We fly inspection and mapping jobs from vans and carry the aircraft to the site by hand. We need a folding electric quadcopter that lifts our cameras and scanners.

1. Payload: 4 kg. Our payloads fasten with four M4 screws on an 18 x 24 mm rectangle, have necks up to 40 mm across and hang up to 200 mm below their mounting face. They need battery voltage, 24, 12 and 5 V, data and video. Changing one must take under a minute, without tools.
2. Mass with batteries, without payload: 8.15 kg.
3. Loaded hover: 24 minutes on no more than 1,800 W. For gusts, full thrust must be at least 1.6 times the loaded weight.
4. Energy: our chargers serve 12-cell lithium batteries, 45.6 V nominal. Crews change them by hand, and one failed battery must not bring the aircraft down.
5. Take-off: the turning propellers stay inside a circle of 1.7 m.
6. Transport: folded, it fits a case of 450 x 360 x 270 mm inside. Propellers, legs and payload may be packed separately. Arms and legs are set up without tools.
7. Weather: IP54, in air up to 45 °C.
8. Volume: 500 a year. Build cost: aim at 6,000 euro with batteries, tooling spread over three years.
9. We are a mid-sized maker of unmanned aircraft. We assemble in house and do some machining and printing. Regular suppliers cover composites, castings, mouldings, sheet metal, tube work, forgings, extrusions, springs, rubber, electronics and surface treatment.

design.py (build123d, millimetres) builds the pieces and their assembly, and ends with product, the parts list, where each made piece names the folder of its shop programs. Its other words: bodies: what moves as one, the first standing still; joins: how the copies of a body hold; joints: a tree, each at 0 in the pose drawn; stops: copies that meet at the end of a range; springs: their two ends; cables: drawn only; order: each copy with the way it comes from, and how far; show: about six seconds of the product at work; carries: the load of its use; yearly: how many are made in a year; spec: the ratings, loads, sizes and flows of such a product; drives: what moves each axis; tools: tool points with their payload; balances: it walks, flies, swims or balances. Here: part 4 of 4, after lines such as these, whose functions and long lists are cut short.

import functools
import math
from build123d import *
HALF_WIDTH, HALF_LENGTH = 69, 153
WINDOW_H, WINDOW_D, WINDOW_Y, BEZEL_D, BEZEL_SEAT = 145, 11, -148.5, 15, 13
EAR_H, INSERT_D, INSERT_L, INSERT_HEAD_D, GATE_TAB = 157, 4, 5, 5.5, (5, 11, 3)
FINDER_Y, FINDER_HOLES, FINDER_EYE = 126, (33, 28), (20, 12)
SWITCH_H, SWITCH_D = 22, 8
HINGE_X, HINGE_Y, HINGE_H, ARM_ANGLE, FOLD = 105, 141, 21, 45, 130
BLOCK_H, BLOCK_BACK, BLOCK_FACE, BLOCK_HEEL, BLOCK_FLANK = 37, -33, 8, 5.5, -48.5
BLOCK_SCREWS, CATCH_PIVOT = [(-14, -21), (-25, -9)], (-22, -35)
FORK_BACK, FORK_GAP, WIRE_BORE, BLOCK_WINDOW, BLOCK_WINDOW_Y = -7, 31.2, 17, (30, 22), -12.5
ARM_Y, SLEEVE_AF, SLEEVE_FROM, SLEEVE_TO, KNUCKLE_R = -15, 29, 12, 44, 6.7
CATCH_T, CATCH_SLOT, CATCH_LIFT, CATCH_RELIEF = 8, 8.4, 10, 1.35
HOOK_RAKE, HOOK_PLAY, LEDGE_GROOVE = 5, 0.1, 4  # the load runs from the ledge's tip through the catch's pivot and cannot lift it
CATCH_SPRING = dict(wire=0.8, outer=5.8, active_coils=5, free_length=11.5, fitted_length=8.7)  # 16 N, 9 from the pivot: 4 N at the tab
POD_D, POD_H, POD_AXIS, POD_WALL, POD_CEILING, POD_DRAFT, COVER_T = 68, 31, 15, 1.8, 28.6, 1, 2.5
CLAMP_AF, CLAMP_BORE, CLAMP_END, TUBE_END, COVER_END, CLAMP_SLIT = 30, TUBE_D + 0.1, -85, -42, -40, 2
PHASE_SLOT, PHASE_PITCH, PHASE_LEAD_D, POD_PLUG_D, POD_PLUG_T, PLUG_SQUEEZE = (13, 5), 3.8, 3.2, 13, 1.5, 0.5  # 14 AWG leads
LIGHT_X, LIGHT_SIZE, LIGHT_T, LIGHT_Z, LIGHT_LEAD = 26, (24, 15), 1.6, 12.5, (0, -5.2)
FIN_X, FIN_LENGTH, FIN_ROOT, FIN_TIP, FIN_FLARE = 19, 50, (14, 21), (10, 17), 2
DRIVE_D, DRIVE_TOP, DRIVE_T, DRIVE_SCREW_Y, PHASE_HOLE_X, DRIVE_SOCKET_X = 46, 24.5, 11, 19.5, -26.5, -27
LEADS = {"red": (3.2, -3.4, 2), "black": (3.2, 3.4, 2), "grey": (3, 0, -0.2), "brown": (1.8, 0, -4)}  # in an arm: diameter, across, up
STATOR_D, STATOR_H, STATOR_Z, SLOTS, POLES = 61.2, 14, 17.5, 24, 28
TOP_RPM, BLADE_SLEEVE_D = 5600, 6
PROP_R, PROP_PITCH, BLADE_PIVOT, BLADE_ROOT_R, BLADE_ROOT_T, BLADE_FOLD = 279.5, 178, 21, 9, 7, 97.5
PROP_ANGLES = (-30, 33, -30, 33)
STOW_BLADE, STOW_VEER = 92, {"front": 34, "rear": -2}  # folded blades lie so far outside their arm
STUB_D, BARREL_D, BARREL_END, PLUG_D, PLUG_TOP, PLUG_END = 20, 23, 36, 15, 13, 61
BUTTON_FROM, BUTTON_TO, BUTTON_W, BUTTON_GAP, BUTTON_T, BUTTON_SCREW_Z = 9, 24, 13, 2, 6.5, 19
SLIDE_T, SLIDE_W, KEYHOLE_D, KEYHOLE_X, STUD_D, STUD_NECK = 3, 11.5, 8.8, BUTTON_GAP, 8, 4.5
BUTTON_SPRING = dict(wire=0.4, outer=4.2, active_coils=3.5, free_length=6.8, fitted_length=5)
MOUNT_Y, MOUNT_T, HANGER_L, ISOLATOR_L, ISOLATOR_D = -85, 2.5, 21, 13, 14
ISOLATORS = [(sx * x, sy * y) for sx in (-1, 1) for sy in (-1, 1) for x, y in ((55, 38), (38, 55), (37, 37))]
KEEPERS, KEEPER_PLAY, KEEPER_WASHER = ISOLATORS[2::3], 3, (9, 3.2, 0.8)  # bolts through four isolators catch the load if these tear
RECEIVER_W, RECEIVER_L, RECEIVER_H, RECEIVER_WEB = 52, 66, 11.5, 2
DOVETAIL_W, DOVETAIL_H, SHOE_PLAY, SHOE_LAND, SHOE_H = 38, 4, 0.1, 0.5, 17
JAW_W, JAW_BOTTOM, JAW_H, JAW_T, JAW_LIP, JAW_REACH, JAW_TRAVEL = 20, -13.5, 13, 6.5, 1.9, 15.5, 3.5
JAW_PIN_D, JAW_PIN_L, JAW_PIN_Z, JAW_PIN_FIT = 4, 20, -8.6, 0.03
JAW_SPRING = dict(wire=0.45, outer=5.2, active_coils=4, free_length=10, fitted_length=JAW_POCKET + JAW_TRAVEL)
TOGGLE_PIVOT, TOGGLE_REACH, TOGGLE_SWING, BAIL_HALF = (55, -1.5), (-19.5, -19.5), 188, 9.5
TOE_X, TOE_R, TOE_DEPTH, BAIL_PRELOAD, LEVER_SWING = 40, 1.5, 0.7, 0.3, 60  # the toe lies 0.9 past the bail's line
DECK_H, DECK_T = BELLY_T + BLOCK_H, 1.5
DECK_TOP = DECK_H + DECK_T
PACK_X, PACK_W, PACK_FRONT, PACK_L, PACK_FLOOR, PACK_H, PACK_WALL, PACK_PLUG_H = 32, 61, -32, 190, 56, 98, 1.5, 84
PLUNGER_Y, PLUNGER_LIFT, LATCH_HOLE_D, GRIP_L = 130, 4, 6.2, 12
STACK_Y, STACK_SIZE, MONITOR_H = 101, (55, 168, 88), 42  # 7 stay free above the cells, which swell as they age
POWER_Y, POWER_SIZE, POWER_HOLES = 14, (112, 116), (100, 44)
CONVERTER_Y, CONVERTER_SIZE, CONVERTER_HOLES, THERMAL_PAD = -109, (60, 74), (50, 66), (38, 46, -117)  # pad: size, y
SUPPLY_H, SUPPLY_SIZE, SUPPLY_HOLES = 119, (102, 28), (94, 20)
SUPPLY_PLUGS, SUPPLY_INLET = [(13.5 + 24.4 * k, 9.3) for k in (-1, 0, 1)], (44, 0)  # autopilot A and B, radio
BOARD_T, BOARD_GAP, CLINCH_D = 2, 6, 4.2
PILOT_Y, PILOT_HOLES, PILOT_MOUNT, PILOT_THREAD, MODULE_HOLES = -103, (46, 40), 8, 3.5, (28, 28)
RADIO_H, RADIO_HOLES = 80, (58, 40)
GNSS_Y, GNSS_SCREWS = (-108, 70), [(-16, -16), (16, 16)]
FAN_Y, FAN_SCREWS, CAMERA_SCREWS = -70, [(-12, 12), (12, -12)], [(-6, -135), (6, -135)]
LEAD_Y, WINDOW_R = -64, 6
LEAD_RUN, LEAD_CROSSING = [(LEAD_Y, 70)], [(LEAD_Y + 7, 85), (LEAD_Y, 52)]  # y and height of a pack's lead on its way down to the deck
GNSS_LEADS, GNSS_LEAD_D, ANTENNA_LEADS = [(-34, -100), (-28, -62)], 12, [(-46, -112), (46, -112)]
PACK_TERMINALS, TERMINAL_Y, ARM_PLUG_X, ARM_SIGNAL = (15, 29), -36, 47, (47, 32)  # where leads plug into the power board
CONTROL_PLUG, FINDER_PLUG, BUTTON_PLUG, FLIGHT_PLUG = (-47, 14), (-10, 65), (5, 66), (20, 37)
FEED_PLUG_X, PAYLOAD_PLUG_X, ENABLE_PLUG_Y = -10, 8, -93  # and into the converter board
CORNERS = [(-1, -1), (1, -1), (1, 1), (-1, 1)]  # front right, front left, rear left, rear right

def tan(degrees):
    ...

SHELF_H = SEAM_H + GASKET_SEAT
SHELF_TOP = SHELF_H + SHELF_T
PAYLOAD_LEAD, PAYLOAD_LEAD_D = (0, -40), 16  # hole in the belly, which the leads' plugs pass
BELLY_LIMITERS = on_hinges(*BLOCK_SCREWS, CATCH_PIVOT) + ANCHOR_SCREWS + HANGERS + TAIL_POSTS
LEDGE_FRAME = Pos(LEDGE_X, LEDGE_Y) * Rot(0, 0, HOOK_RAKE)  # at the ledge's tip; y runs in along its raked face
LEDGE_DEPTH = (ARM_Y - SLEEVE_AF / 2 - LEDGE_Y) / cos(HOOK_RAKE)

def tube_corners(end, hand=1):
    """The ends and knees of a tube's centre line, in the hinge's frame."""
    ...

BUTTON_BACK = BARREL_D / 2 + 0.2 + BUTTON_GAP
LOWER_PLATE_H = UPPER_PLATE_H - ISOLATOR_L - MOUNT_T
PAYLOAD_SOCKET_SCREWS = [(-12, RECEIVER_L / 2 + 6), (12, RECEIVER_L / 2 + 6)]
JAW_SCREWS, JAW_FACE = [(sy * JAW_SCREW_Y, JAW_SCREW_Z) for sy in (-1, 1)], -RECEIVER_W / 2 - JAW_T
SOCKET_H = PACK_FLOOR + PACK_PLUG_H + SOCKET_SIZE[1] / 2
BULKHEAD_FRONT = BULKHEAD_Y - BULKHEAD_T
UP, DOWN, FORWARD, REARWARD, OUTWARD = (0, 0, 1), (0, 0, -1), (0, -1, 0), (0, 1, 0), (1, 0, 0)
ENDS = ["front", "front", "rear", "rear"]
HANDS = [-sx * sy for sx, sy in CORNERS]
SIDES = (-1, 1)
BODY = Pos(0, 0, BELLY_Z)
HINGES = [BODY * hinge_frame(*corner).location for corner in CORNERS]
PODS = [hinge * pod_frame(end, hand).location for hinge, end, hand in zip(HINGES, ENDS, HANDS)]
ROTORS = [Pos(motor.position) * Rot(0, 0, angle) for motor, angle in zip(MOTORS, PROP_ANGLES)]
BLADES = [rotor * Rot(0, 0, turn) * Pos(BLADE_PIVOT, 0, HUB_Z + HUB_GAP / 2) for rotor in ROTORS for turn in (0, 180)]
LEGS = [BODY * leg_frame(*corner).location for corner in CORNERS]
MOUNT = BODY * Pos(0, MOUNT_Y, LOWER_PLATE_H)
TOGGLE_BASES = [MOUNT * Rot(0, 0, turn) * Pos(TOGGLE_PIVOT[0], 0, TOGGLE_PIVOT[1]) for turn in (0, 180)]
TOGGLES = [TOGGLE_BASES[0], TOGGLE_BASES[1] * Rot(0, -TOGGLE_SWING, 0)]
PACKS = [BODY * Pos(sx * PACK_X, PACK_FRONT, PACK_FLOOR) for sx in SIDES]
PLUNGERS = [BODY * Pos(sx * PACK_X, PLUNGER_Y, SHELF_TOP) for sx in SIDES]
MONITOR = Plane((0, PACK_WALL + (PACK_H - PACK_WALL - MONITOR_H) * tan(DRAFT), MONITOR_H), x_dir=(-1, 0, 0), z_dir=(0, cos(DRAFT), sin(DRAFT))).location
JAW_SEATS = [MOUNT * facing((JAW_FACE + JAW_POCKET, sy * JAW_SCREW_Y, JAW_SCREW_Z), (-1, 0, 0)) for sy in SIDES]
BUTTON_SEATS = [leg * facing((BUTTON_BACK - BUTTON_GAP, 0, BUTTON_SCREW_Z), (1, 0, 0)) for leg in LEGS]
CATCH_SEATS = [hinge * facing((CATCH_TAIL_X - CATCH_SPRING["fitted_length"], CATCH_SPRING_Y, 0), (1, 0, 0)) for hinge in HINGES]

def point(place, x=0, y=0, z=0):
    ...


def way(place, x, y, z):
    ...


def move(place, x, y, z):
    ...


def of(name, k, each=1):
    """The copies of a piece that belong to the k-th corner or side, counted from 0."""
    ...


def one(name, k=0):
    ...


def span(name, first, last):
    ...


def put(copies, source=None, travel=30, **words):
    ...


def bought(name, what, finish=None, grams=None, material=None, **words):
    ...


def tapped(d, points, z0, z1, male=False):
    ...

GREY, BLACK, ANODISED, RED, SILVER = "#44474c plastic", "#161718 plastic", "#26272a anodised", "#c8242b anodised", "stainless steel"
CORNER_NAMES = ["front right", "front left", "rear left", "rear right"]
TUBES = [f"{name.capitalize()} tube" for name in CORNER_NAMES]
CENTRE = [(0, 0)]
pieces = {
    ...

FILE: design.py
    **bought("Keeper bush", "flanged bush M3, 4.2 x 4, flange 9", ANODISED, 0.2, "aluminium", threads=tapped(3, CENTRE, KEEPER_WASHER[2], -4)),
    **bought("Keeper washer", "DIN 9021 washer 3.2 x 9 x 0.8", "blackened steel", 0.3, "stainless steel 304"), **bought("Keeper nut", "ISO10511 M3", "blackened steel"),
    **bought("Pilot mount", "vibration mount 8 x 8, M3", "black rubber", 1, threads=tapped(3, CENTRE, 0, PILOT_THREAD) + tapped(3, CENTRE, PILOT_MOUNT, PILOT_MOUNT + 4, True)),
    **bought("Board post", "aluminium standoff M3 x 6, male-female", "aluminium", 0.4, "aluminium", threads=tapped(3, CENTRE, 0, 5) + tapped(3, CENTRE, BOARD_GAP, BOARD_GAP + 4, True)),
    **bought("Deck post", "aluminium standoff M3 x 37", RED, 2.2, "aluminium", threads=tapped(3, CENTRE, 0, 10) + tapped(3, CENTRE, BLOCK_H, BLOCK_H - 10)),
    **bought("Hanger", "aluminium standoff M3 x 21, male-female", ANODISED, 1.4, "aluminium", threads=tapped(3, CENTRE, 0, 10) + tapped(3, CENTRE, HANGER_L, HANGER_L + 8, True)),
    **bought("Power button", "sealed latching push button M8, 60 V 0.2 A", BLACK, 4, threads=tapped(8, CENTRE, 0, -10, True)), **bought("Button nut", "ISO4035 M8"),
    **bought("Roof insert", "headed heat-set insert M3 x 5, head 5.5 x 0.8", "brass", 0.3, "brass", threads=tapped(3, [(0, 0)], 0, -INSERT_L)),
    **bought("Plunger nut", "ISO4035 M8"), **bought("Tray screw", "TAPPING 2.9x9.5"),
    **bought("Clamp nut", "ISO10511 M3", SILVER), **bought("Blade nut", "ISO10511 M4", "blackened steel"), **bought("Tube pin", "ISO2338 3x6", SILVER),
}
# Every screw that goes into metal without a lock nut has a patch of threadlocker
for sizes, finish in (({"Belly": "3x8", "Hinge": "4x10", "Clamp": "3x16", "Cross": "3x5", "Flange": "3x12", "Shroud": "3x10", "Bulkhead": "3x5", "Socket": "2.5x6", "Radio": "2.5x6", "Pilot": "3x6",
                        "Board": "3x6", "Deck": "3x8", "Shelf": "2.5x6", "Drive": "2.5x16", "Module": "2.5x16", "Motor": "4x8", "Shaft": "4x8", "Roof": "3x8"}, SILVER),
                      ({"Anchor": "3x8", "Cover": "2.5x8", "Hub": "3x20", "Hanger": "3x8", "Keeper": "3x30", "Receiver": "3x8", "Mount": "2.5x6", "Plug": "2.5x10"}, "blackened steel")):
    for name, size in sizes.items():
        pieces |= bought(f"{name} screw", f"ISO7380 M{size}", finish)
pieces |= bought("Blade bolt", "ISO7380 M4x20", "blackened steel")

bodies = {"frame": ["Shell-1"]}
joins = [["Window bezel-1", "Shell-1", "glue"], ["Window-1", "Window bezel-1", "glue"], *[[insert, "Shell-1", "press"] for insert in span("Roof insert", 1, 8)]]  # the knurled inserts are melted in
joins += [[clinch, "Deck-1", "press"] for clinch in span("Deck nut", 1, 12)] + [[clinch, "Bulkhead-1", "press"] for clinch in span("Flange nut", 1, 4) + span("Web nut", 1, 8) + span("Supply nut", 1, 4)]
shroud_limiters, right_limiters, left_limiters = span("Shell limiter", 1, 12) + span("Upper hinge limiter", 1, 4), span("Shell limiter", 13, 20), span("Shell limiter", 21, 28)
belly_limiters = span("Belly limiter", 1, len(BELLY_LIMITERS)) + span("Lower hinge limiter", 1, 4)
joins += [[sleeve, "Shell-1", "press"] for sleeve in shroud_limiters + right_limiters + left_limiters] + [[sleeve, "Belly-1", "press"] for sleeve in belly_limiters]
joins += [["Drain mesh-1", "Belly-1", "glue"], *[[pad, "Deck-1", "glue"] for pad in ["Thermal pad-1", *span("Power pad", 1, 2)]], ["Jaw pin-1", "Payload jaw-1", "press"]]
joins += [[one("Keeper bush", k), one("Isolator", ISOLATORS.index(place)), "press"] for k, place in enumerate(KEEPERS)]
joints, stops, springs, drives = [], [], [], []
arm_steps, leg_steps, pack_steps, propeller_steps = [], [], [], []


def joint(name, kind, on, place, axis, **words):
    """Each joint moves the body of its own name."""
    joints.append({"name": name, "type": kind, "on": on, "moves": name, "at": point(place), "axis": way(place, *axis), **words})


def stop(name, at, first, second):
    stops.append({"joint": name, "at": at, "between": [first, second]})


def spring(copy, seat, length, fixed, moving):
    springs.append({"copy": copy, "from": [fixed, point(seat)], "to": [moving, point(seat, z=length)]})


def blades_stowed(k):
    """The rotor turned across its arm, and both blades laid back along it."""
    sx, sy = CORNERS[k]
    heading = math.degrees(math.atan2(sy, sx)) + HANDS[k] * (180 + STOW_VEER[ENDS[k]])
    name = CORNER_NAMES[k]
    return {f"{name} rotor": (heading - 90 - PROP_ANGLES[k]) % 360, f"{name} blade A": STOW_BLADE, f"{name} blade B": -STOW_BLADE}


def arm_folded(k):
    return {**blades_stowed(k), f"{CORNER_NAMES[k]} catch": CATCH_LIFT, f"{CORNER_NAMES[k]} arm": FOLD}


for k, name in enumerate(CORNER_NAMES):
    hinge, pod, rotor, leg, front = HINGES[k], PODS[k], ROTORS[k], LEGS[k], k < 2
    tube, lens = one(TUBES[k]), one("Green lens", k) if front else one("Red lens", k - 2)
    cover = one("Front pod cover", k) if front else one("Rear pod cover", k - 2)
    socket = one("Mirrored leg socket" if k % 2 else "Leg socket", k // 2)
    blades = of("CW blade" if k % 2 else "CCW blade", k // 2, 2)
    root, block, catch, housing, base, bell, shaft, plug, button = (one(piece, k) for piece in ("Arm root", "Root block", "Catch", "Pod housing", "Motor base", "Motor bell", "Motor shaft", "Leg plug", "Leg button"))
    outers, inners, plates, posts, washers = of("Bearing outer ring", k, 2), of("Bearing inner ring", k, 2), of("Hub plate", k, 2), of("Hub post", k, 4), of("Friction washer", k, 2)
    antenna = [one("Antenna", k)] if front else []

    def gather(**counts):
        return [copy for piece, count in counts.items() for copy in of(piece.replace("_", " "), k, count)]

    bodies[f"{name} arm"] = [root, tube, housing, lens, cover, base, *antenna, *outers, *gather(
        Hinge_bush=2, Root_cable_bush=1, Pod_cable_bush=1, Tube_pin=1, Phase_grommet=1, Pod_plug=1, Clamp_screw=2, Clamp_nut=2, Cross_screw=2, Motor_drive=1, Drive_screw=2, Light_board=1, Pod_gasket=1, Cover_screw=4, Motor_screw=4, Stator=1, Winding=1, Bearing_spacer=1)]
    bodies[f"{name} rotor"] = [bell, shaft, *inners, *plates, *posts, *washers, *gather(Magnet_ring=1, Wave_washer=1, Thrust_washer=1, Shaft_screw=1, Hub_screw=4, Blade_sleeve=2, Blade_wave_washer=2, Blade_bolt=2, Blade_nut=2)]
    bodies[f"{name} catch"], bodies[f"{name} leg button"], bodies[f"{name} leg"] = [catch], [button], [plug, *gather(Leg_tube=1, Foot=1)]
    joins += [[tube, root, "glue"], [one("Tube pin", k), root, "glue"], [one("Phase grommet", k), housing, "press"], [one("Pod plug", k), housing, "press"],
              [housing, tube, "clamp"], [lens, housing, "glue"], [one("Light board", k), lens, "glue"], [one("Stator", k), base, "glue"], [one("Magnet ring", k), bell, "glue"], [shaft, bell, "press"],
              [one("Leg tube", k), plug, "glue"], [one("Foot", k), one("Leg tube", k), "glue"], *[[copy, cover, "glue"] for copy in antenna], *[[bush, root, "press"] for bush in of("Hinge bush", k, 2)],
              [one("Root cable bush", k), root, "glue"], [one("Pod cable bush", k), housing, "press"], [outers[0], base, "glue"], [outers[1], base, "press"], *[[inner, shaft, "glue"] for inner in inners],
              [one("Catch pin", k), block, "press"], [one("Slide seat", k), socket, "press"]]

    # The rear arms fold first, and the front arms outside them. The catch locks an arm when it is open, and the bushes' friction holds it folded.
    joint(f"{name} catch", "hinge", "frame", hinge * Pos(*CATCH_PIVOT), DOWN, range=[0, CATCH_LIFT])
    joint(f"{name} arm", "hinge", "frame", hinge, UP, range=[0, FOLD], after={**(arm_folded(3 - k) if front else {}), **blades_stowed(k), f"{name} catch": CATCH_LIFT}, holds_by=[catch, root])
    joint(f"{name} rotor", "hinge", f"{name} arm", rotor, UP)
    for at in (0, FOLD):
        stop(f"{name} arm", at, root, block)
    stop(f"{name} catch", 0, catch, root)
    stop(f"{name} catch", CATCH_LIFT, catch, block)
    spring(one("Catch spring", k), CATCH_SEATS[k], CATCH_SPRING["fitted_length"], "frame", f"{name} catch")
    drives.append({"joint": f"{name} rotor", "by": [one("Stator", k), one("Magnet ring", k)], "rated": 1.1, "peak": 1.8, "speed": TOP_RPM * 6})
    for n, letter in enumerate("AB"):
        bodies[f"{name} blade {letter}"] = [blades[n]]
        joint(f"{name} blade {letter}", "hinge", f"{name} rotor", BLADES[2 * k + n], UP, range=[-BLADE_FOLD, BLADE_FOLD], holds_by=[washers[n], blades[n]])
        stop(f"{name} blade {letter}", BLADE_FOLD, blades[n], posts[2 * n])
        stop(f"{name} blade {letter}", -BLADE_FOLD, blades[n], posts[2 * n - 1])
    joint(f"{name} leg button", "slide", "frame", leg * Pos(BUTTON_BACK, 0, BUTTON_FROM + SLIDE_T / 2), (-1, 0, 0), range=[0, BUTTON_GAP])
    joint(f"{name} leg", "slide", "frame", leg * Pos(0, 0, BARREL_END), UP, range=[0, BARREL_END], after={f"{name} leg button": BUTTON_GAP}, comes_out=True, lifted=True, holds_by=[button, plug])
    stop(f"{name} leg button", 0, button, one("Button screw", k))
    stop(f"{name} leg button", BUTTON_GAP, button, socket)
    stop(f"{name} leg", 0, plug, socket)
    spring(one("Button spring", k), BUTTON_SEATS[k], BUTTON_SPRING["fitted_length"], "frame", f"{name} leg button")

    outward, sideways, inward = way(hinge, 1, 0, 0), way(hinge, 0, 1, 0), way(hinge, -1, 0, 0)
    pod_out, pod_side, down_leg, out_of_leg = way(pod, 1, 0, 0), way(pod, 0, 1, 0), way(leg, *UP), way(leg, 1, 0, 0)
    pod_other_side, shroud_screws = way(pod, 0, -1, 0), of("Shroud screw", k, 3)
    arm_steps += [
        {"group": f"{name} block", "steps": [put(block), put(one("Catch spring", k), outward, 50), put(catch, outward, 50), put(one("Catch pin", k), DOWN, 45)]},
        put(f"@{name} block", path=[move(hinge, -22, 0, 0), [0, 0, -45]]), put(shroud_screws, UP),
        {"group": f"{name} bell", "steps": [put(bell), put(shaft, UP, 50), put(one("Magnet ring", k), DOWN, 40), put(one("Wave washer", k), DOWN, 40)]},
        {"group": f"{name} stator", "steps": [put([one("Stator", k), one("Winding", k)])]},
        {"group": f"{name} motor", "steps": [put(base), put([outers[1], inners[1]], DOWN, 40), put(one("Bearing spacer", k), DOWN), put([outers[0], inners[0]], DOWN), put(f"@{name} stator", UP),
                                             put(f"@{name} bell", UP, 50), put(one("Thrust washer", k), DOWN), put(one("Shaft screw", k), DOWN)]},
        {"group": f"{name} light", "steps": [put(lens), put(one("Light board", k), way(pod, -1, 0, 0))]},
        {"group": f"{name} cover", "steps": [put(cover), *[put(copy, UP, 60) for copy in antenna], put(one("Pod gasket", k), UP)]},
        {"group": f"{name} pod", "steps": [put(housing), put(f"@{name} motor", UP), put(of("Motor screw", k, 4), DOWN, 40), put([one("Phase grommet", k), one("Pod plug", k)], DOWN, 35)]},
        {"group": f"{name} arm", "steps": [put(root), put(of("Hinge bush", k, 2)[0], way(hinge, *UP)), put(of("Hinge bush", k, 2)[1], way(hinge, *DOWN)), put(one("Root cable bush", k), inward),
                                           put(tube, outward, 40), put(one("Tube pin", k), sideways), put(f"@{name} pod", pod_out, 50), put(of("Cross screw", k, 2)[0], pod_other_side), put(of("Cross screw", k, 2)[1], pod_side),
                                           put(of("Clamp screw", k, 2), pod_other_side), put(of("Clamp nut", k, 2), pod_side), put(one("Pod cable bush", k), path=[move(pod, 15, 0, 0), [0, 0, -35]]),
                                           put(one("Motor drive", k), DOWN, 35), put(of("Drive screw", k, 2), DOWN, 35), put(f"@{name} light", pod_out), put(f"@{name} cover", DOWN), put(of("Cover screw", k, 4), DOWN)]},
        # The arm's ledge is set behind the catch's hook, and the arm swung home about it
        put(f"@{name} arm", turn={"at": point(hinge * LEDGE_FRAME, 0, LEDGE_DEPTH - 0.5), "axis": way(hinge, *DOWN), "angle": HOOK_RAKE}, path=[move(hinge, 0, 4, 0), move(hinge, 30, 0, 0)]),
        put(one("Hinge pin", k), DOWN, 45), put(one("Hinge screw", k), UP)]
    leg_steps += [
        put(socket, (CORNERS[k][0], 0, 0)), put(of("Flange screw", k, 4), (CORNERS[k][0], 0, 0), 60), put(one("Slide seat", k), down_leg, 40),
        put(one("Button spring", k), out_of_leg), put(button, out_of_leg), put(one("Button screw", k), out_of_leg),
        {"group": f"{name} leg", "steps": [put(plug), put(one("Leg tube", k), down_leg), put(one("Foot", k), down_leg)]},
        put(f"@{name} leg", down_leg, 40, aside={button: list(Vector(out_of_leg) * -KEYHOLE_X)})]
    propeller_steps += [
        {"group": f"{name} propeller", "steps": [put(plates[0]), put(of("Blade bolt", k, 2), DOWN), put(posts + of("Blade sleeve", k, 2), UP), put(of("Blade wave washer", k, 2), UP), put(blades, UP), put(washers, UP),
                                                 put(plates[1], UP), put(of("Blade nut", k, 2), UP)]},
        put(f"@{name} propeller", UP), put(of("Hub screw", k, 4), UP)]

for k, name in enumerate(("right", "left")):
    case, lid, cells, monitor, plug, vent, knob = (one(piece, k) for piece in ("Pack case", "Pack lid", "Cell stack", "Pack monitor", "Pack plug", "Pack vent", "Plunger knob"))
    bodies[f"{name} pack"], bodies[f"{name} plunger"] = [case, lid, cells, monitor, plug, vent], [knob]
    # The lid is welded by ultrasound, and the cells lie on foam tape
    joins += [[lid, case, "weld"], [cells, case, "glue"], [monitor, case, "glue"], [plug, case, "glue"], [vent, lid, "glue"], [one("Socket seal", k), "Bulkhead-1", "glue"],
              [one("Intake filter", k), "Shell-1", "glue"], [one("Gill mesh", k), "Shell-1", "glue"], [one("Outlet filter", k), "Shelf-1", "glue"], [one("Well seal", k), "Shelf-1", "glue"]]
    joint(f"{name} plunger", "slide", "frame", PLUNGERS[k], UP, range=[0, PLUNGER_LIFT], holds_by=[one("Plunger body", k), knob])
    joint(f"{name} pack", "slide", "frame", PACKS[k], REARWARD, range=[0, PACK_L], after={f"{name} plunger": PLUNGER_LIFT}, comes_out=True, holds_by=[knob, lid])
    stop(f"{name} pack", 0, plug, one("Pack socket", k))
    pack_steps += [{"group": f"{name} pack", "steps": [put(case), put(monitor, UP, 100), put(cells, UP, 100), put(plug, UP), put(lid, UP), put(vent, UP)]},
                   put(f"@{name} pack", REARWARD, 200, aside={knob: [0, 0, PLUNGER_LIFT]})]
    toggle, lever = (f"{('left', 'right')[k]} {part}" for part in ("toggle", "lever"))
    bodies[toggle], bodies[lever] = [one("Toggle bail", k)], [one("Toggle lever", k)]
    joint(toggle, "hinge", "frame", TOGGLE_BASES[k], FORWARD, range=[-k * TOGGLE_SWING, (1 - k) * TOGGLE_SWING], holds_by=[one("Toggle base", k), one("Toggle bail", k)])
    joint(lever, "hinge", toggle, TOGGLES[k] * Pos(TOGGLE_REACH[0], 0, TOGGLE_REACH[1]), FORWARD, range=[0, LEVER_SWING], after={toggle: 45 * (1 - k)}, holds_by=[one("Toggle bail", k), one("Toggle lever", k)])
    spring(one("Jaw spring", k), JAW_SEATS[k], JAW_SPRING["fitted_length"], "payload jaw", "frame")

bodies["payload jaw"], bodies["payload shoe"] = ["Payload jaw-1", "Jaw pin-1"], ["Payload shoe-1", "Payload plug-1", *span("Plug screw", 1, 2)]
joint("payload jaw", "slide", "frame", MOUNT * Pos(JAW_FACE, 0, JAW_PIN_Z), (-1, 0, 0), range=[0, JAW_TRAVEL])
joint("payload shoe", "slide", "frame", MOUNT * Pos(0, 0, -RECEIVER_WEB), FORWARD, range=[0, RECEIVER_L + 2], after={"payload jaw": JAW_TRAVEL, "left toggle": 90}, comes_out=True, holds_by=["Jaw pin-1", "Payload shoe-1"])
stop("payload jaw", 0, "Payload jaw-1", "Receiver-1")
stop("payload jaw", JAW_TRAVEL, "Payload jaw-1", "Jaw screw-1")
stop("payload shoe", 0, "Payload shoe-1", "Payload socket-1")

# Every lead has a plug at each end. It is drawn in as its arm, pod or deck is built, and plugged in before cover, belly or shelf go on
order = [
    put("Shell-1"), put(span("Roof insert", 1, 8), UP), put("Window bezel-1", FORWARD), put("Window-1", FORWARD), put("Intake filter-1", (1, 0.4, 0), 12), put("Intake filter-2", (-1, 0.4, 0), 12),
    put("Gill mesh-1", (1, 0, 0), 12), put("Gill mesh-2", (-1, 0, 0), 12), put(shroud_limiters, UP), put(right_limiters, (-1, 0, 0)), put(left_limiters, (1, 0, 0)),
    {"group": "bulkhead", "steps": [
        put("Bulkhead-1"), put(span("Flange nut", 1, 2), UP), put(span("Flange nut", 3, 4), DOWN), put(span("Web nut", 1, 8) + span("Supply nut", 1, 4), REARWARD), put(span("Pack socket", 1, 2), FORWARD), put(span("Socket screw", 1, 4), FORWARD),
        put(span("Socket seal", 1, 2), REARWARD), put("Radio-1", FORWARD), put(span("Radio screw", 1, 4), FORWARD),
        put(span("Board post", 9, 12), FORWARD), put("Supply board-1", FORWARD), put(span("Board screw", 9, 12), FORWARD)]},
    {"group": "autopilot", "steps": [put("Pilot carrier-1"), put("Autopilot-1", UP), put(span("Module screw", 1, 4), DOWN)]},
    {"group": "deck", "steps": [
        put("Deck-1"), put(span("Deck nut", 1, 8), UP), put(span("Deck nut", 9, 12), DOWN), put(["Long edge trim-1"] + span("Edge trim", 1, 2) + span("Deck grommet", 1, 2), UP),
        put(span("Deck post", 1, 6) + span("Leg anchor", 1, 4), DOWN, 45), put(span("Deck screw", 1, 14), UP),
        put("Pack tray-1", UP), put(span("Tray screw", 1, 4), DOWN), put("@bulkhead", UP), put(span("Bulkhead screw", 1, 2), DOWN), put(span("Pilot mount", 1, 4), UP),
        put("@autopilot", UP), put(span("Pilot screw", 1, 4), UP), put(span("Board post", 1, 8), DOWN)]},
    put("@deck", DOWN, 170), put("Power button-1", REARWARD), put("Button nut-1", FORWARD, 18), *arm_steps,
    put(["Thermal pad-1", *span("Power pad", 1, 2)], DOWN, 45), put(["Power board-1", "Converter board-1"], DOWN, 45), put(span("Board screw", 1, 8), DOWN),
    {"group": "belly", "steps": [put("Belly-1"), put(belly_limiters, DOWN), put(["Grommet-1", "Drain mesh-1"], UP), put("Range finder-1", UP), put(span("Belly screw", 1, 4), DOWN)]},
    put("@belly", DOWN), put(span("Belly screw", 5, 18) + span("Anchor screw", 1, 8) + span("Hinge screw", 5, 8) + span("Hanger", 1, 4), DOWN), *leg_steps,
    {"group": "jaw", "steps": [put("Payload jaw-1"), put("Jaw pin-1", (-1, 0, 0))]},
    {"group": "shoe", "steps": [put("Payload shoe-1"), put("Payload plug-1", UP), put(span("Plug screw", 1, 2), UP)]},
    {"group": "payload mount", "steps": [
        put("Lower plate-1"), put("Receiver-1", DOWN), put(span("Receiver screw", 1, 4), UP), put("Payload socket-1", DOWN), put("@jaw", (-1, 0, 0)), put(span("Jaw spring", 1, 2), (-1, 0, 0)), put(span("Jaw screw", 1, 2), (-1, 0, 0)),
        put("@shoe", FORWARD, 75, aside={copy: [-JAW_TRAVEL, 0, 0] for copy in bodies["payload jaw"]}),
        *[put([one(piece, k) for piece in ("Toggle base", "Toggle bail", "Toggle lever")], (1 - 2 * k, 0, -1)) for k in range(2)], put(span("Mount screw", 1, 6), UP), put(span("Isolator", 1, 12), UP), put("Upper plate-1", UP),
        put(span("Keeper bush", 1, 4), UP), put(span("Keeper screw", 1, 4), UP, 35), put(span("Keeper washer", 1, 4), DOWN), put(span("Keeper nut", 1, 4), DOWN)]},
    put("@payload mount", DOWN), put(span("Hanger screw", 1, 4), DOWN, 45),
    {"group": "shelf", "steps": [
        put("Shelf-1"), put(span("GNSS receiver", 1, 2) + span("Outlet filter", 1, 2) + span("Shelf grommet", 1, 2), UP), put(span("Shelf screw", 1, 4), DOWN), put(["Fan-1", "Camera-1"], DOWN, 40), put(span("Shelf screw", 5, 8), UP),
        *[put([one("Plunger body", k), one("Plunger knob", k)], UP) for k in range(2)], put(span("Plunger nut", 1, 2), DOWN)]},
    put("Roof gasket-1", UP), put("@shelf", UP, 40), put(span("Bulkhead screw", 3, 4) + span("Well seal", 1, 2), UP), put("Roof-1", UP), put(span("Roof screw", 1, 8), UP), *pack_steps, *propeller_steps,
]


def cable(d, colour, *stretches):
    """A cable through corners, each rounded to over three diameters. A stretch is a body, a frame and corners in that frame."""
    corners = [(body, (place * Pos(corner)).position) for body, place, *points in stretches for corner in points]
    runs = [end - start for (_, start), (_, end) in zip(corners, corners[1:])]
    through = [(*corners[0], runs[0])]
    for (body, corner), back, on in zip(corners[1:], runs, runs[1:]):
        reach = 3.2 * d * tan(back.get_angle(on) / 2)
        through += [(body, corner - back.normalized() * reach, back), (body, corner + on.normalized() * reach, on)] if reach > 0.5 else [(body, corner, back + on)]
    through.append((*corners[-1], runs[-1]))
    return {"d": d, "finish": f"{colour} rubber", "through": [[body, [round(v, 2) for v in at], [round(v, 3) for v in run.normalized()]] for body, at, run in through]}


def inside(*points):
    return ("frame", BODY, *points)


def through_arm(k, colour):
    """From behind the root block through the hinge, the tube and the pod's bush, in that lead's place in the bundle."""
    arm, hand, (_, across, up) = f"{CORNER_NAMES[k]} arm", HANDS[k], LEADS[colour]
    lane = (ARM_Y + hand * across, hand * up)
    knees = [knee + (0, hand * across, hand * up) for knee in tube_corners(ENDS[k], hand)[1:3]]
    return [("frame", HINGES[k], (BLOCK_BACK - 14, *lane)), (arm, HINGES[k], (FORK_BACK, *lane), *knees), (arm, PODS[k], *[(x, across, POD_AXIS + up) for x in (TUBE_END, DRIVE_SOCKET_X)])]


def bight(k, x, h):
    """A loop on the belly, which pays out the 45 mm that a lead needs to fold with its arm."""
    sx, (first, second, depth) = CORNERS[k][0], BIGHTS[ENDS[k]]
    return [(x, first, h), (sx * depth, first, h), (sx * depth, second, h), (sx * 46, second, h)]


# Supply: two 12-cell packs in parallel, 45.6 V, 40 A in a loaded hover and 100 A at peak. Each has its own fuse and protection board, whose switch acts as
# an ideal diode until the rail is within 0.5 V of its cells: a full pack cannot charge a flown one, and matched packs take up the rotors' braking.
#   Motor rails    45.6 V 4 x 25 A   power board, a 40 A fuse each, switched by the autopilot's arming line
#   Flight rail    45.6 V 0.75 A     power board, own fuse, switched by the power button: with it out, arming line, drives, payload and avionics are all off
#   Avionics       12 V 0.75 A (radio) and two separate 5 V 2 A supplies (autopilot, receivers, camera, fan)   supply board, from the flight rail
#   Bus            5 V 0.5 A (range finder, current monitors, CAN)   power board, from the flight rail
#   Payload rails  45.6 V 3 A, 24 V 2 A, 12 V 3 A, 5 V 3 A   converter board, fused, on a feed and converters of their own; the carrier's relay
#                  switches them on only while the payload's plug bridges two contacts of the socket
# In a surge the switches of flight rail and payload hold their outputs to 57 V, under the converters' 60.
# Each motor: three phase leads, whose pins plug into the sensorless drive in its pod. The drive takes two 14 AWG leads (XT60 at the board, XT30 at the drive)
# and a CAN lead, drawn through the arm from its root in one braided sleeve, and feeds the light.
# Receivers, camera, fan, radio and packs plug into the autopilot's carrier; range finder, power button and drives into the power board, which passes them on.
# The payload's socket has three leads: power; CAN, serial, trigger and presence to the carrier; Ethernet and video to the radio.
# The rotors have no brakes or encoders. A grey, blue or thick black cable has several cores, and is drawn as one.
PARTS_H = DECK_H - BOARD_GAP - BOARD_T  # the boards' parts hang from here
CARRIER_H, CARRIER_SIDE, CARRIER_REAR = DECK_TOP + PILOT_MOUNT + 6, PILOT_HOLES[0] / 2 + 4, PILOT_Y + PILOT_HOLES[1] / 2 + 6
LEDGE, LEDGE_H, RADIO_Y, SOCKET_BACK = CARRIER_SIDE - 4, CARRIER_H + 6, BULKHEAD_FRONT - 7, BULKHEAD_FRONT - 10
POWER_FRONT, CONVERTER_REAR, CONVERTER_SIDE = POWER_Y - POWER_SIZE[1] / 2, CONVERTER_Y + CONVERTER_SIZE[1] / 2, CONVERTER_SIZE[0] / 2
XT60_L, XT30_L, MICRO_FIT_L = 15, 13, 9  # from a board's edge to the pins
GH_PITCH, ZE_PITCH, SUPPLY_FACE = 1.25, 1.5, BULKHEAD_FRONT - BOARD_GAP - BOARD_T - 4
MONITOR_FACE, STACK_FRONT, PAYLOAD_SOCKET_Y = MONITOR.position.Y + 3.6, STACK_Y - STACK_SIZE[1] / 2, MOUNT_Y + PAYLOAD_SOCKET_SCREWS[0][1]
BIGHTS, BIGHT_H = {"front": (-59, -80, 14), "rear": (92, 71, 24)}, (17.3, 14, 10.6)  # y of a loop's two runs, x of its end; the loops lie on each other
cables = []

for k, (sx, sy) in enumerate(CORNERS):
    arm, pod, edge = f"{CORNER_NAMES[k]} arm", PODS[k], POWER_Y + sy * POWER_SIZE[1] / 2
    for colour, side in (("red", 1), ("black", -1)):
        x = sx * ARM_PLUG_X + side * sy * 3.6
        loop = bight(k, x, BIGHT_H[abs(x) > ARM_PLUG_X])
        start = [(x, edge - sy * XT60_L, PARTS_H - 4), (x, edge, PARTS_H - 4)] if sy < 0 else [(x, edge - sy * XT60_L, PARTS_H - 4), (*loop.pop(0)[:2], PARTS_H - 4)]
        cables.append(cable(LEADS[colour][0], colour, inside(*start, *loop), *through_arm(k, colour)))
    x, y, h = sx * ARM_SIGNAL[0], POWER_Y + sy * ARM_SIGNAL[1], BIGHT_H[2]
    loop = bight(k, x, h) if sy < 0 else [(sx * 18, y, h), (sx * 18, BIGHTS["rear"][1], h), bight(k, x, h)[-1]]
    cables.append(cable(LEADS["grey"][0], "grey", inside((x, y, PARTS_H - 4), (x, y, h), *loop), *through_arm(k, "grey")))
    for y in (-PHASE_PITCH, 0, PHASE_PITCH):
        cables.append(cable(PHASE_LEAD_D, "black", (arm, pod, (PHASE_HOLE_X, y, POD_CEILING - 0.1), (PHASE_HOLE_X, y, POD_H + STATOR_Z - 2.5))))
    for colour, y in (("red", LIGHT_LEAD[0] - 1.8), ("black", LIGHT_LEAD[0] + 1.8)):
        cables.append(cable(1.2, colour, (arm, pod, (14, 2.5 * y, DRIVE_TOP - DRIVE_T), (14, 2.5 * y, LIGHT_Z + LIGHT_LEAD[1]), (LIGHT_X, y, LIGHT_Z + LIGHT_LEAD[1]))))
    if sy < 0:
        lead, top = ANTENNA_LEADS[k], RADIO_H + 24  # the arch over the radio is its slack
        cables.append(cable(LEADS["brown"][0], "brown", inside((sx * 25, RADIO_Y, RADIO_H - 12), (sx * 54, RADIO_Y, RADIO_H - 12), (sx * 54, RADIO_Y, top), (*lead, top), (*lead, HINGE_H - 4)), *through_arm(k, "brown"),
                            (arm, pod, (FIN_X + 1.5, 0, POD_AXIS - 4), (FIN_X + 1.5, 0, 4.5))))
for k, sx in enumerate(SIDES):
    pack = f"{('right', 'left')[k]} pack"
    # The packs are alike, with plus toward +x, and the board's terminals are mirrored: the right socket's plus lead crosses behind its minus lead.
    for colour, side, terminal, gap in (("black", -1, PACK_TERMINALS[0], 15), ("red", 1, PACK_TERMINALS[1], 21)):
        x, y = sx * PACK_X + side * 8, LEAD_Y
        descent = [(sx * gap, *corner) for corner in (LEAD_CROSSING if sx < 0 < side else LEAD_RUN)]
        cables.append(cable(5, colour, inside((x, SOCKET_BACK, SOCKET_H), (x, y, SOCKET_H), (x, y, 118), *descent, (sx * gap, y, PARTS_H - 10), (sx * terminal, TERMINAL_Y, PARTS_H - 10))))
        cables.append(cable(4, colour, (pack, PACKS[k], (side * 12, 6, PACK_PLUG_H), (side * 12, 5.5, MONITOR_H + 25.5))))
        cables.append(cable(4, colour, (pack, PACKS[k], (side * 12, MONITOR_FACE, MONITOR_H + side * 12), (side * 12, STACK_FRONT, MONITOR_H + side * 12))))
    cables.append(cable(3, "grey", (pack, PACKS[k], (0, 6, PACK_PLUG_H), (0, 5.5, MONITOR_H + 25.5))))  # CAN, to the protection board
    cables.append(cable(3, "white", (pack, PACKS[k], (0, MONITOR_FACE, MONITOR_H), (0, STACK_FRONT, MONITOR_H))))  # from it to the cells' taps and the thermistor
    cables.append(cable(3, "grey", inside((sx * PACK_X, SOCKET_BACK, SOCKET_H), (sx * PACK_X, -71, SOCKET_H), (sx * PACK_X, -71, 120), (sx * 12, -67, 80), (sx * 8, -67, CARRIER_H), (sx * 8, CARRIER_REAR, CARRIER_H))))
    x, h = SUPPLY_PLUGS[k][0], SUPPLY_H + SUPPLY_PLUGS[k][1]
    cables.append(cable(3, "black", inside((x, SUPPLY_FACE, h), (x, -80, h), (sx * 39, PILOT_Y - 8, 82), (sx * 39, PILOT_Y - 8, CARRIER_H), (sx * CARRIER_SIDE, PILOT_Y - 8, CARRIER_H))))
(front_x, front_y), (rear_x, rear_y), (radio_x, radio_h) = *GNSS_LEADS, SUPPLY_PLUGS[2]


def from_payload(side, dy, top):
    """From the payload's socket in a soft bend through the belly's grommet."""
    x, y = PAYLOAD_LEAD[0] + 2.4 * side, PAYLOAD_LEAD[1] + dy
    return (4.5 * side, PAYLOAD_SOCKET_Y, LOWER_PLATE_H), (4.5 * side, PAYLOAD_SOCKET_Y, -22), (x, y, -7), (x, y, top)


cables += [
    cable(3.5, "black", inside((0, POWER_FRONT + XT30_L, PARTS_H - 2.5), (0, POWER_FRONT - 10, PARTS_H - 2.5), (FEED_PLUG_X, CONVERTER_REAR + 8, PARTS_H - 2.5), (FEED_PLUG_X, CONVERTER_REAR - XT30_L, PARTS_H - 2.5))),
    cable(3, "grey", inside((*CONTROL_PLUG, PARTS_H - 4), (*CONTROL_PLUG, 7.5), (-54, -20, 7.5), (-54, -50, 7.5), (-51.5, -78, 7.5), (-51.5, -78, CARRIER_H + 3.5), (-CARRIER_SIDE, -104, CARRIER_H + 3.5))),
    cable(2, "black", inside((*FLIGHT_PLUG, PARTS_H - 4), (*FLIGHT_PLUG, 7.5), (54, -20, 7.5), (54, -50, 7.5), (51.5, -78, 7.5), (51.5, -78, SUPPLY_H), (SUPPLY_INLET[0], -58, SUPPLY_H), (SUPPLY_INLET[0], SUPPLY_FACE, SUPPLY_H))),
    cable(2, "black", inside((radio_x, SUPPLY_FACE, SUPPLY_H + radio_h), (radio_x, -57, SUPPLY_H + radio_h), (43, -57, RADIO_H), (43, RADIO_Y, RADIO_H), (25, RADIO_Y, RADIO_H))),
    cable(2, "grey", inside((-CONVERTER_SIDE, ENABLE_PLUG_Y, PARTS_H - 2), (-44, ENABLE_PLUG_Y, PARTS_H - 2), (-44, ENABLE_PLUG_Y, CARRIER_H), (-CARRIER_SIDE, ENABLE_PLUG_Y, CARRIER_H))),
    cable(3, "grey", inside((0, RADIO_Y - 8, RADIO_H - 4), (0, -65, RADIO_H - 4), (0, -65, CARRIER_H), (0, CARRIER_REAR, CARRIER_H))),
    cable(4, "black", inside(*from_payload(0, 2.2, 20), (PAYLOAD_PLUG_X, CONVERTER_REAR + 8, PARTS_H - 3), (PAYLOAD_PLUG_X, CONVERTER_REAR - MICRO_FIT_L, PARTS_H - 3))),
    cable(3, "grey", inside(*from_payload(-1, -1.6, 14), (-1.5, -62, 14), (-4, -62, CARRIER_H - 3), (-4, CARRIER_REAR, CARRIER_H - 3))),
    cable(3, "blue", inside(*from_payload(1, -1.6, 14), (2.5, -62, 14), (4, -63, RADIO_H - 16), (4, RADIO_Y - 8, RADIO_H - 16))),
    cable(3, "grey", inside((-20, front_y, SHELF_TOP + 4), (front_x, front_y, SHELF_TOP + 4), (front_x, front_y, 140), (-LEDGE, PILOT_Y, 120), (-LEDGE, PILOT_Y, LEDGE_H))),
    cable(3, "grey", inside((-16, GNSS_Y[1] - 20, SHELF_TOP + 4), (rear_x, 10, SHELF_TOP + 4), (rear_x, rear_y, SHELF_TOP + 4), (rear_x, rear_y, 157), (rear_x, -84, 140), (-LEDGE, PILOT_Y + 10, 90), (-LEDGE, PILOT_Y + 10, LEDGE_H))),
    # Camera and fan have service loops: they are plugged in with the shelf 120 above the hull. The receivers' leads are plugged in on top of it.
    cable(3, "grey", inside((5, CAMERA_SCREWS[0][1] + 7, WINDOW_H), (5, -104, WINDOW_H), (5, -104, 90), (5, -126, 90), (5, -126, 130), (LEDGE + 4, -126, 130), (LEDGE, PILOT_Y - 10, 85), (LEDGE, PILOT_Y - 10, LEDGE_H))),
    cable(1.6, "black", inside((12, FAN_Y - 15, SHELF_H - 5), (12, -95, SHELF_H - 5), (12, -95, 90), (12, -107, 90), (12, -107, 150), (LEDGE + 2, -107, 150), (LEDGE, PILOT_Y + 2, 80), (LEDGE, PILOT_Y + 2, LEDGE_H))),
]
for k, colour in enumerate(("black", "yellow", "white", "red")):  # the range finder's hairpin lets the belly be lowered by 90
    x, y, h = FINDER_PLUG[0] + GH_PITCH * (k - 1.5), FINDER_PLUG[1] - 1.5, 7.5 + GH_PITCH * k
    cables.append(cable(1.1, colour, inside((FINDER_PLUG[0], FINDER_Y - FINDER_HOLES[1] / 2 - 3.5, h), (FINDER_PLUG[0], 104, h), (28, 104, h), (28, 96.5, h), (x, 96.5, h), (x, y, h), (x, y, PARTS_H - 4))))
for side, colour in ((-1, "black"), (1, "white")):
    x, y = BUTTON_PLUG[0] + side * ZE_PITCH, BUTTON_PLUG[1] - 1.5
    cables.append(cable(1.1, colour, inside((side * 1.5, HALF_LENGTH - 18, SWITCH_H), (side * 1.5, 110, SWITCH_H), (x, 90, 16), (x, y, 16), (x, y, PARTS_H - 4))))


def spin(turns):
    """Front right and rear left turn anticlockwise, the others clockwise."""
    return {f"{name} rotor": 360 * turns * (-1) ** k for k, name in enumerate(CORNER_NAMES)}


def stowed(*keys):
    pose = {name: value + 360 * 8 * (-1) ** k * name.endswith("rotor") for k in range(4) for name, value in arm_folded(k).items()}
    return {name: value for name, value in pose.items() if any(key in name for key in keys)}


product = {
    "name": "Folding industrial quadcopter",
    "yearly": 500,
    "pieces": pieces,
    "bodies": bodies,
    "joins": joins,
    "joints": joints,
    "stops": stops,
    "springs": springs,
    "drives": drives,
    "cables": cables,
    "order": order,
    "balances": True,
    "tools": [{"on": "Payload shoe-1", "at": point(MOUNT, z=-SHOE_H), "payload_kg": 4}],
    "carries": [{"on": ["Payload shoe-1"], "newtons": 40}],
    "show": [
        {"move": spin(1), "seconds": 0.8},
        {"light": True, "move": spin(8), "seconds": 3, "steady": True},
        {"move": stowed("rotor"), "seconds": 0.6},
        {"move": stowed("blade", "catch"), "seconds": 0.8},
        {"move": stowed("rear left arm", "rear right arm"), "seconds": 1},
        {"move": stowed("front left arm", "front right arm"), "seconds": 1},
    ],
    "spec": {"size": [None, None, 470], "grams": 8150, "volts": 45.6, "watts": 1800, "ip": 54, "run_hours": 0.4, "loads": [{"on": "Motor base-1", "newtons": 60, "way": list(UP)}]},
}
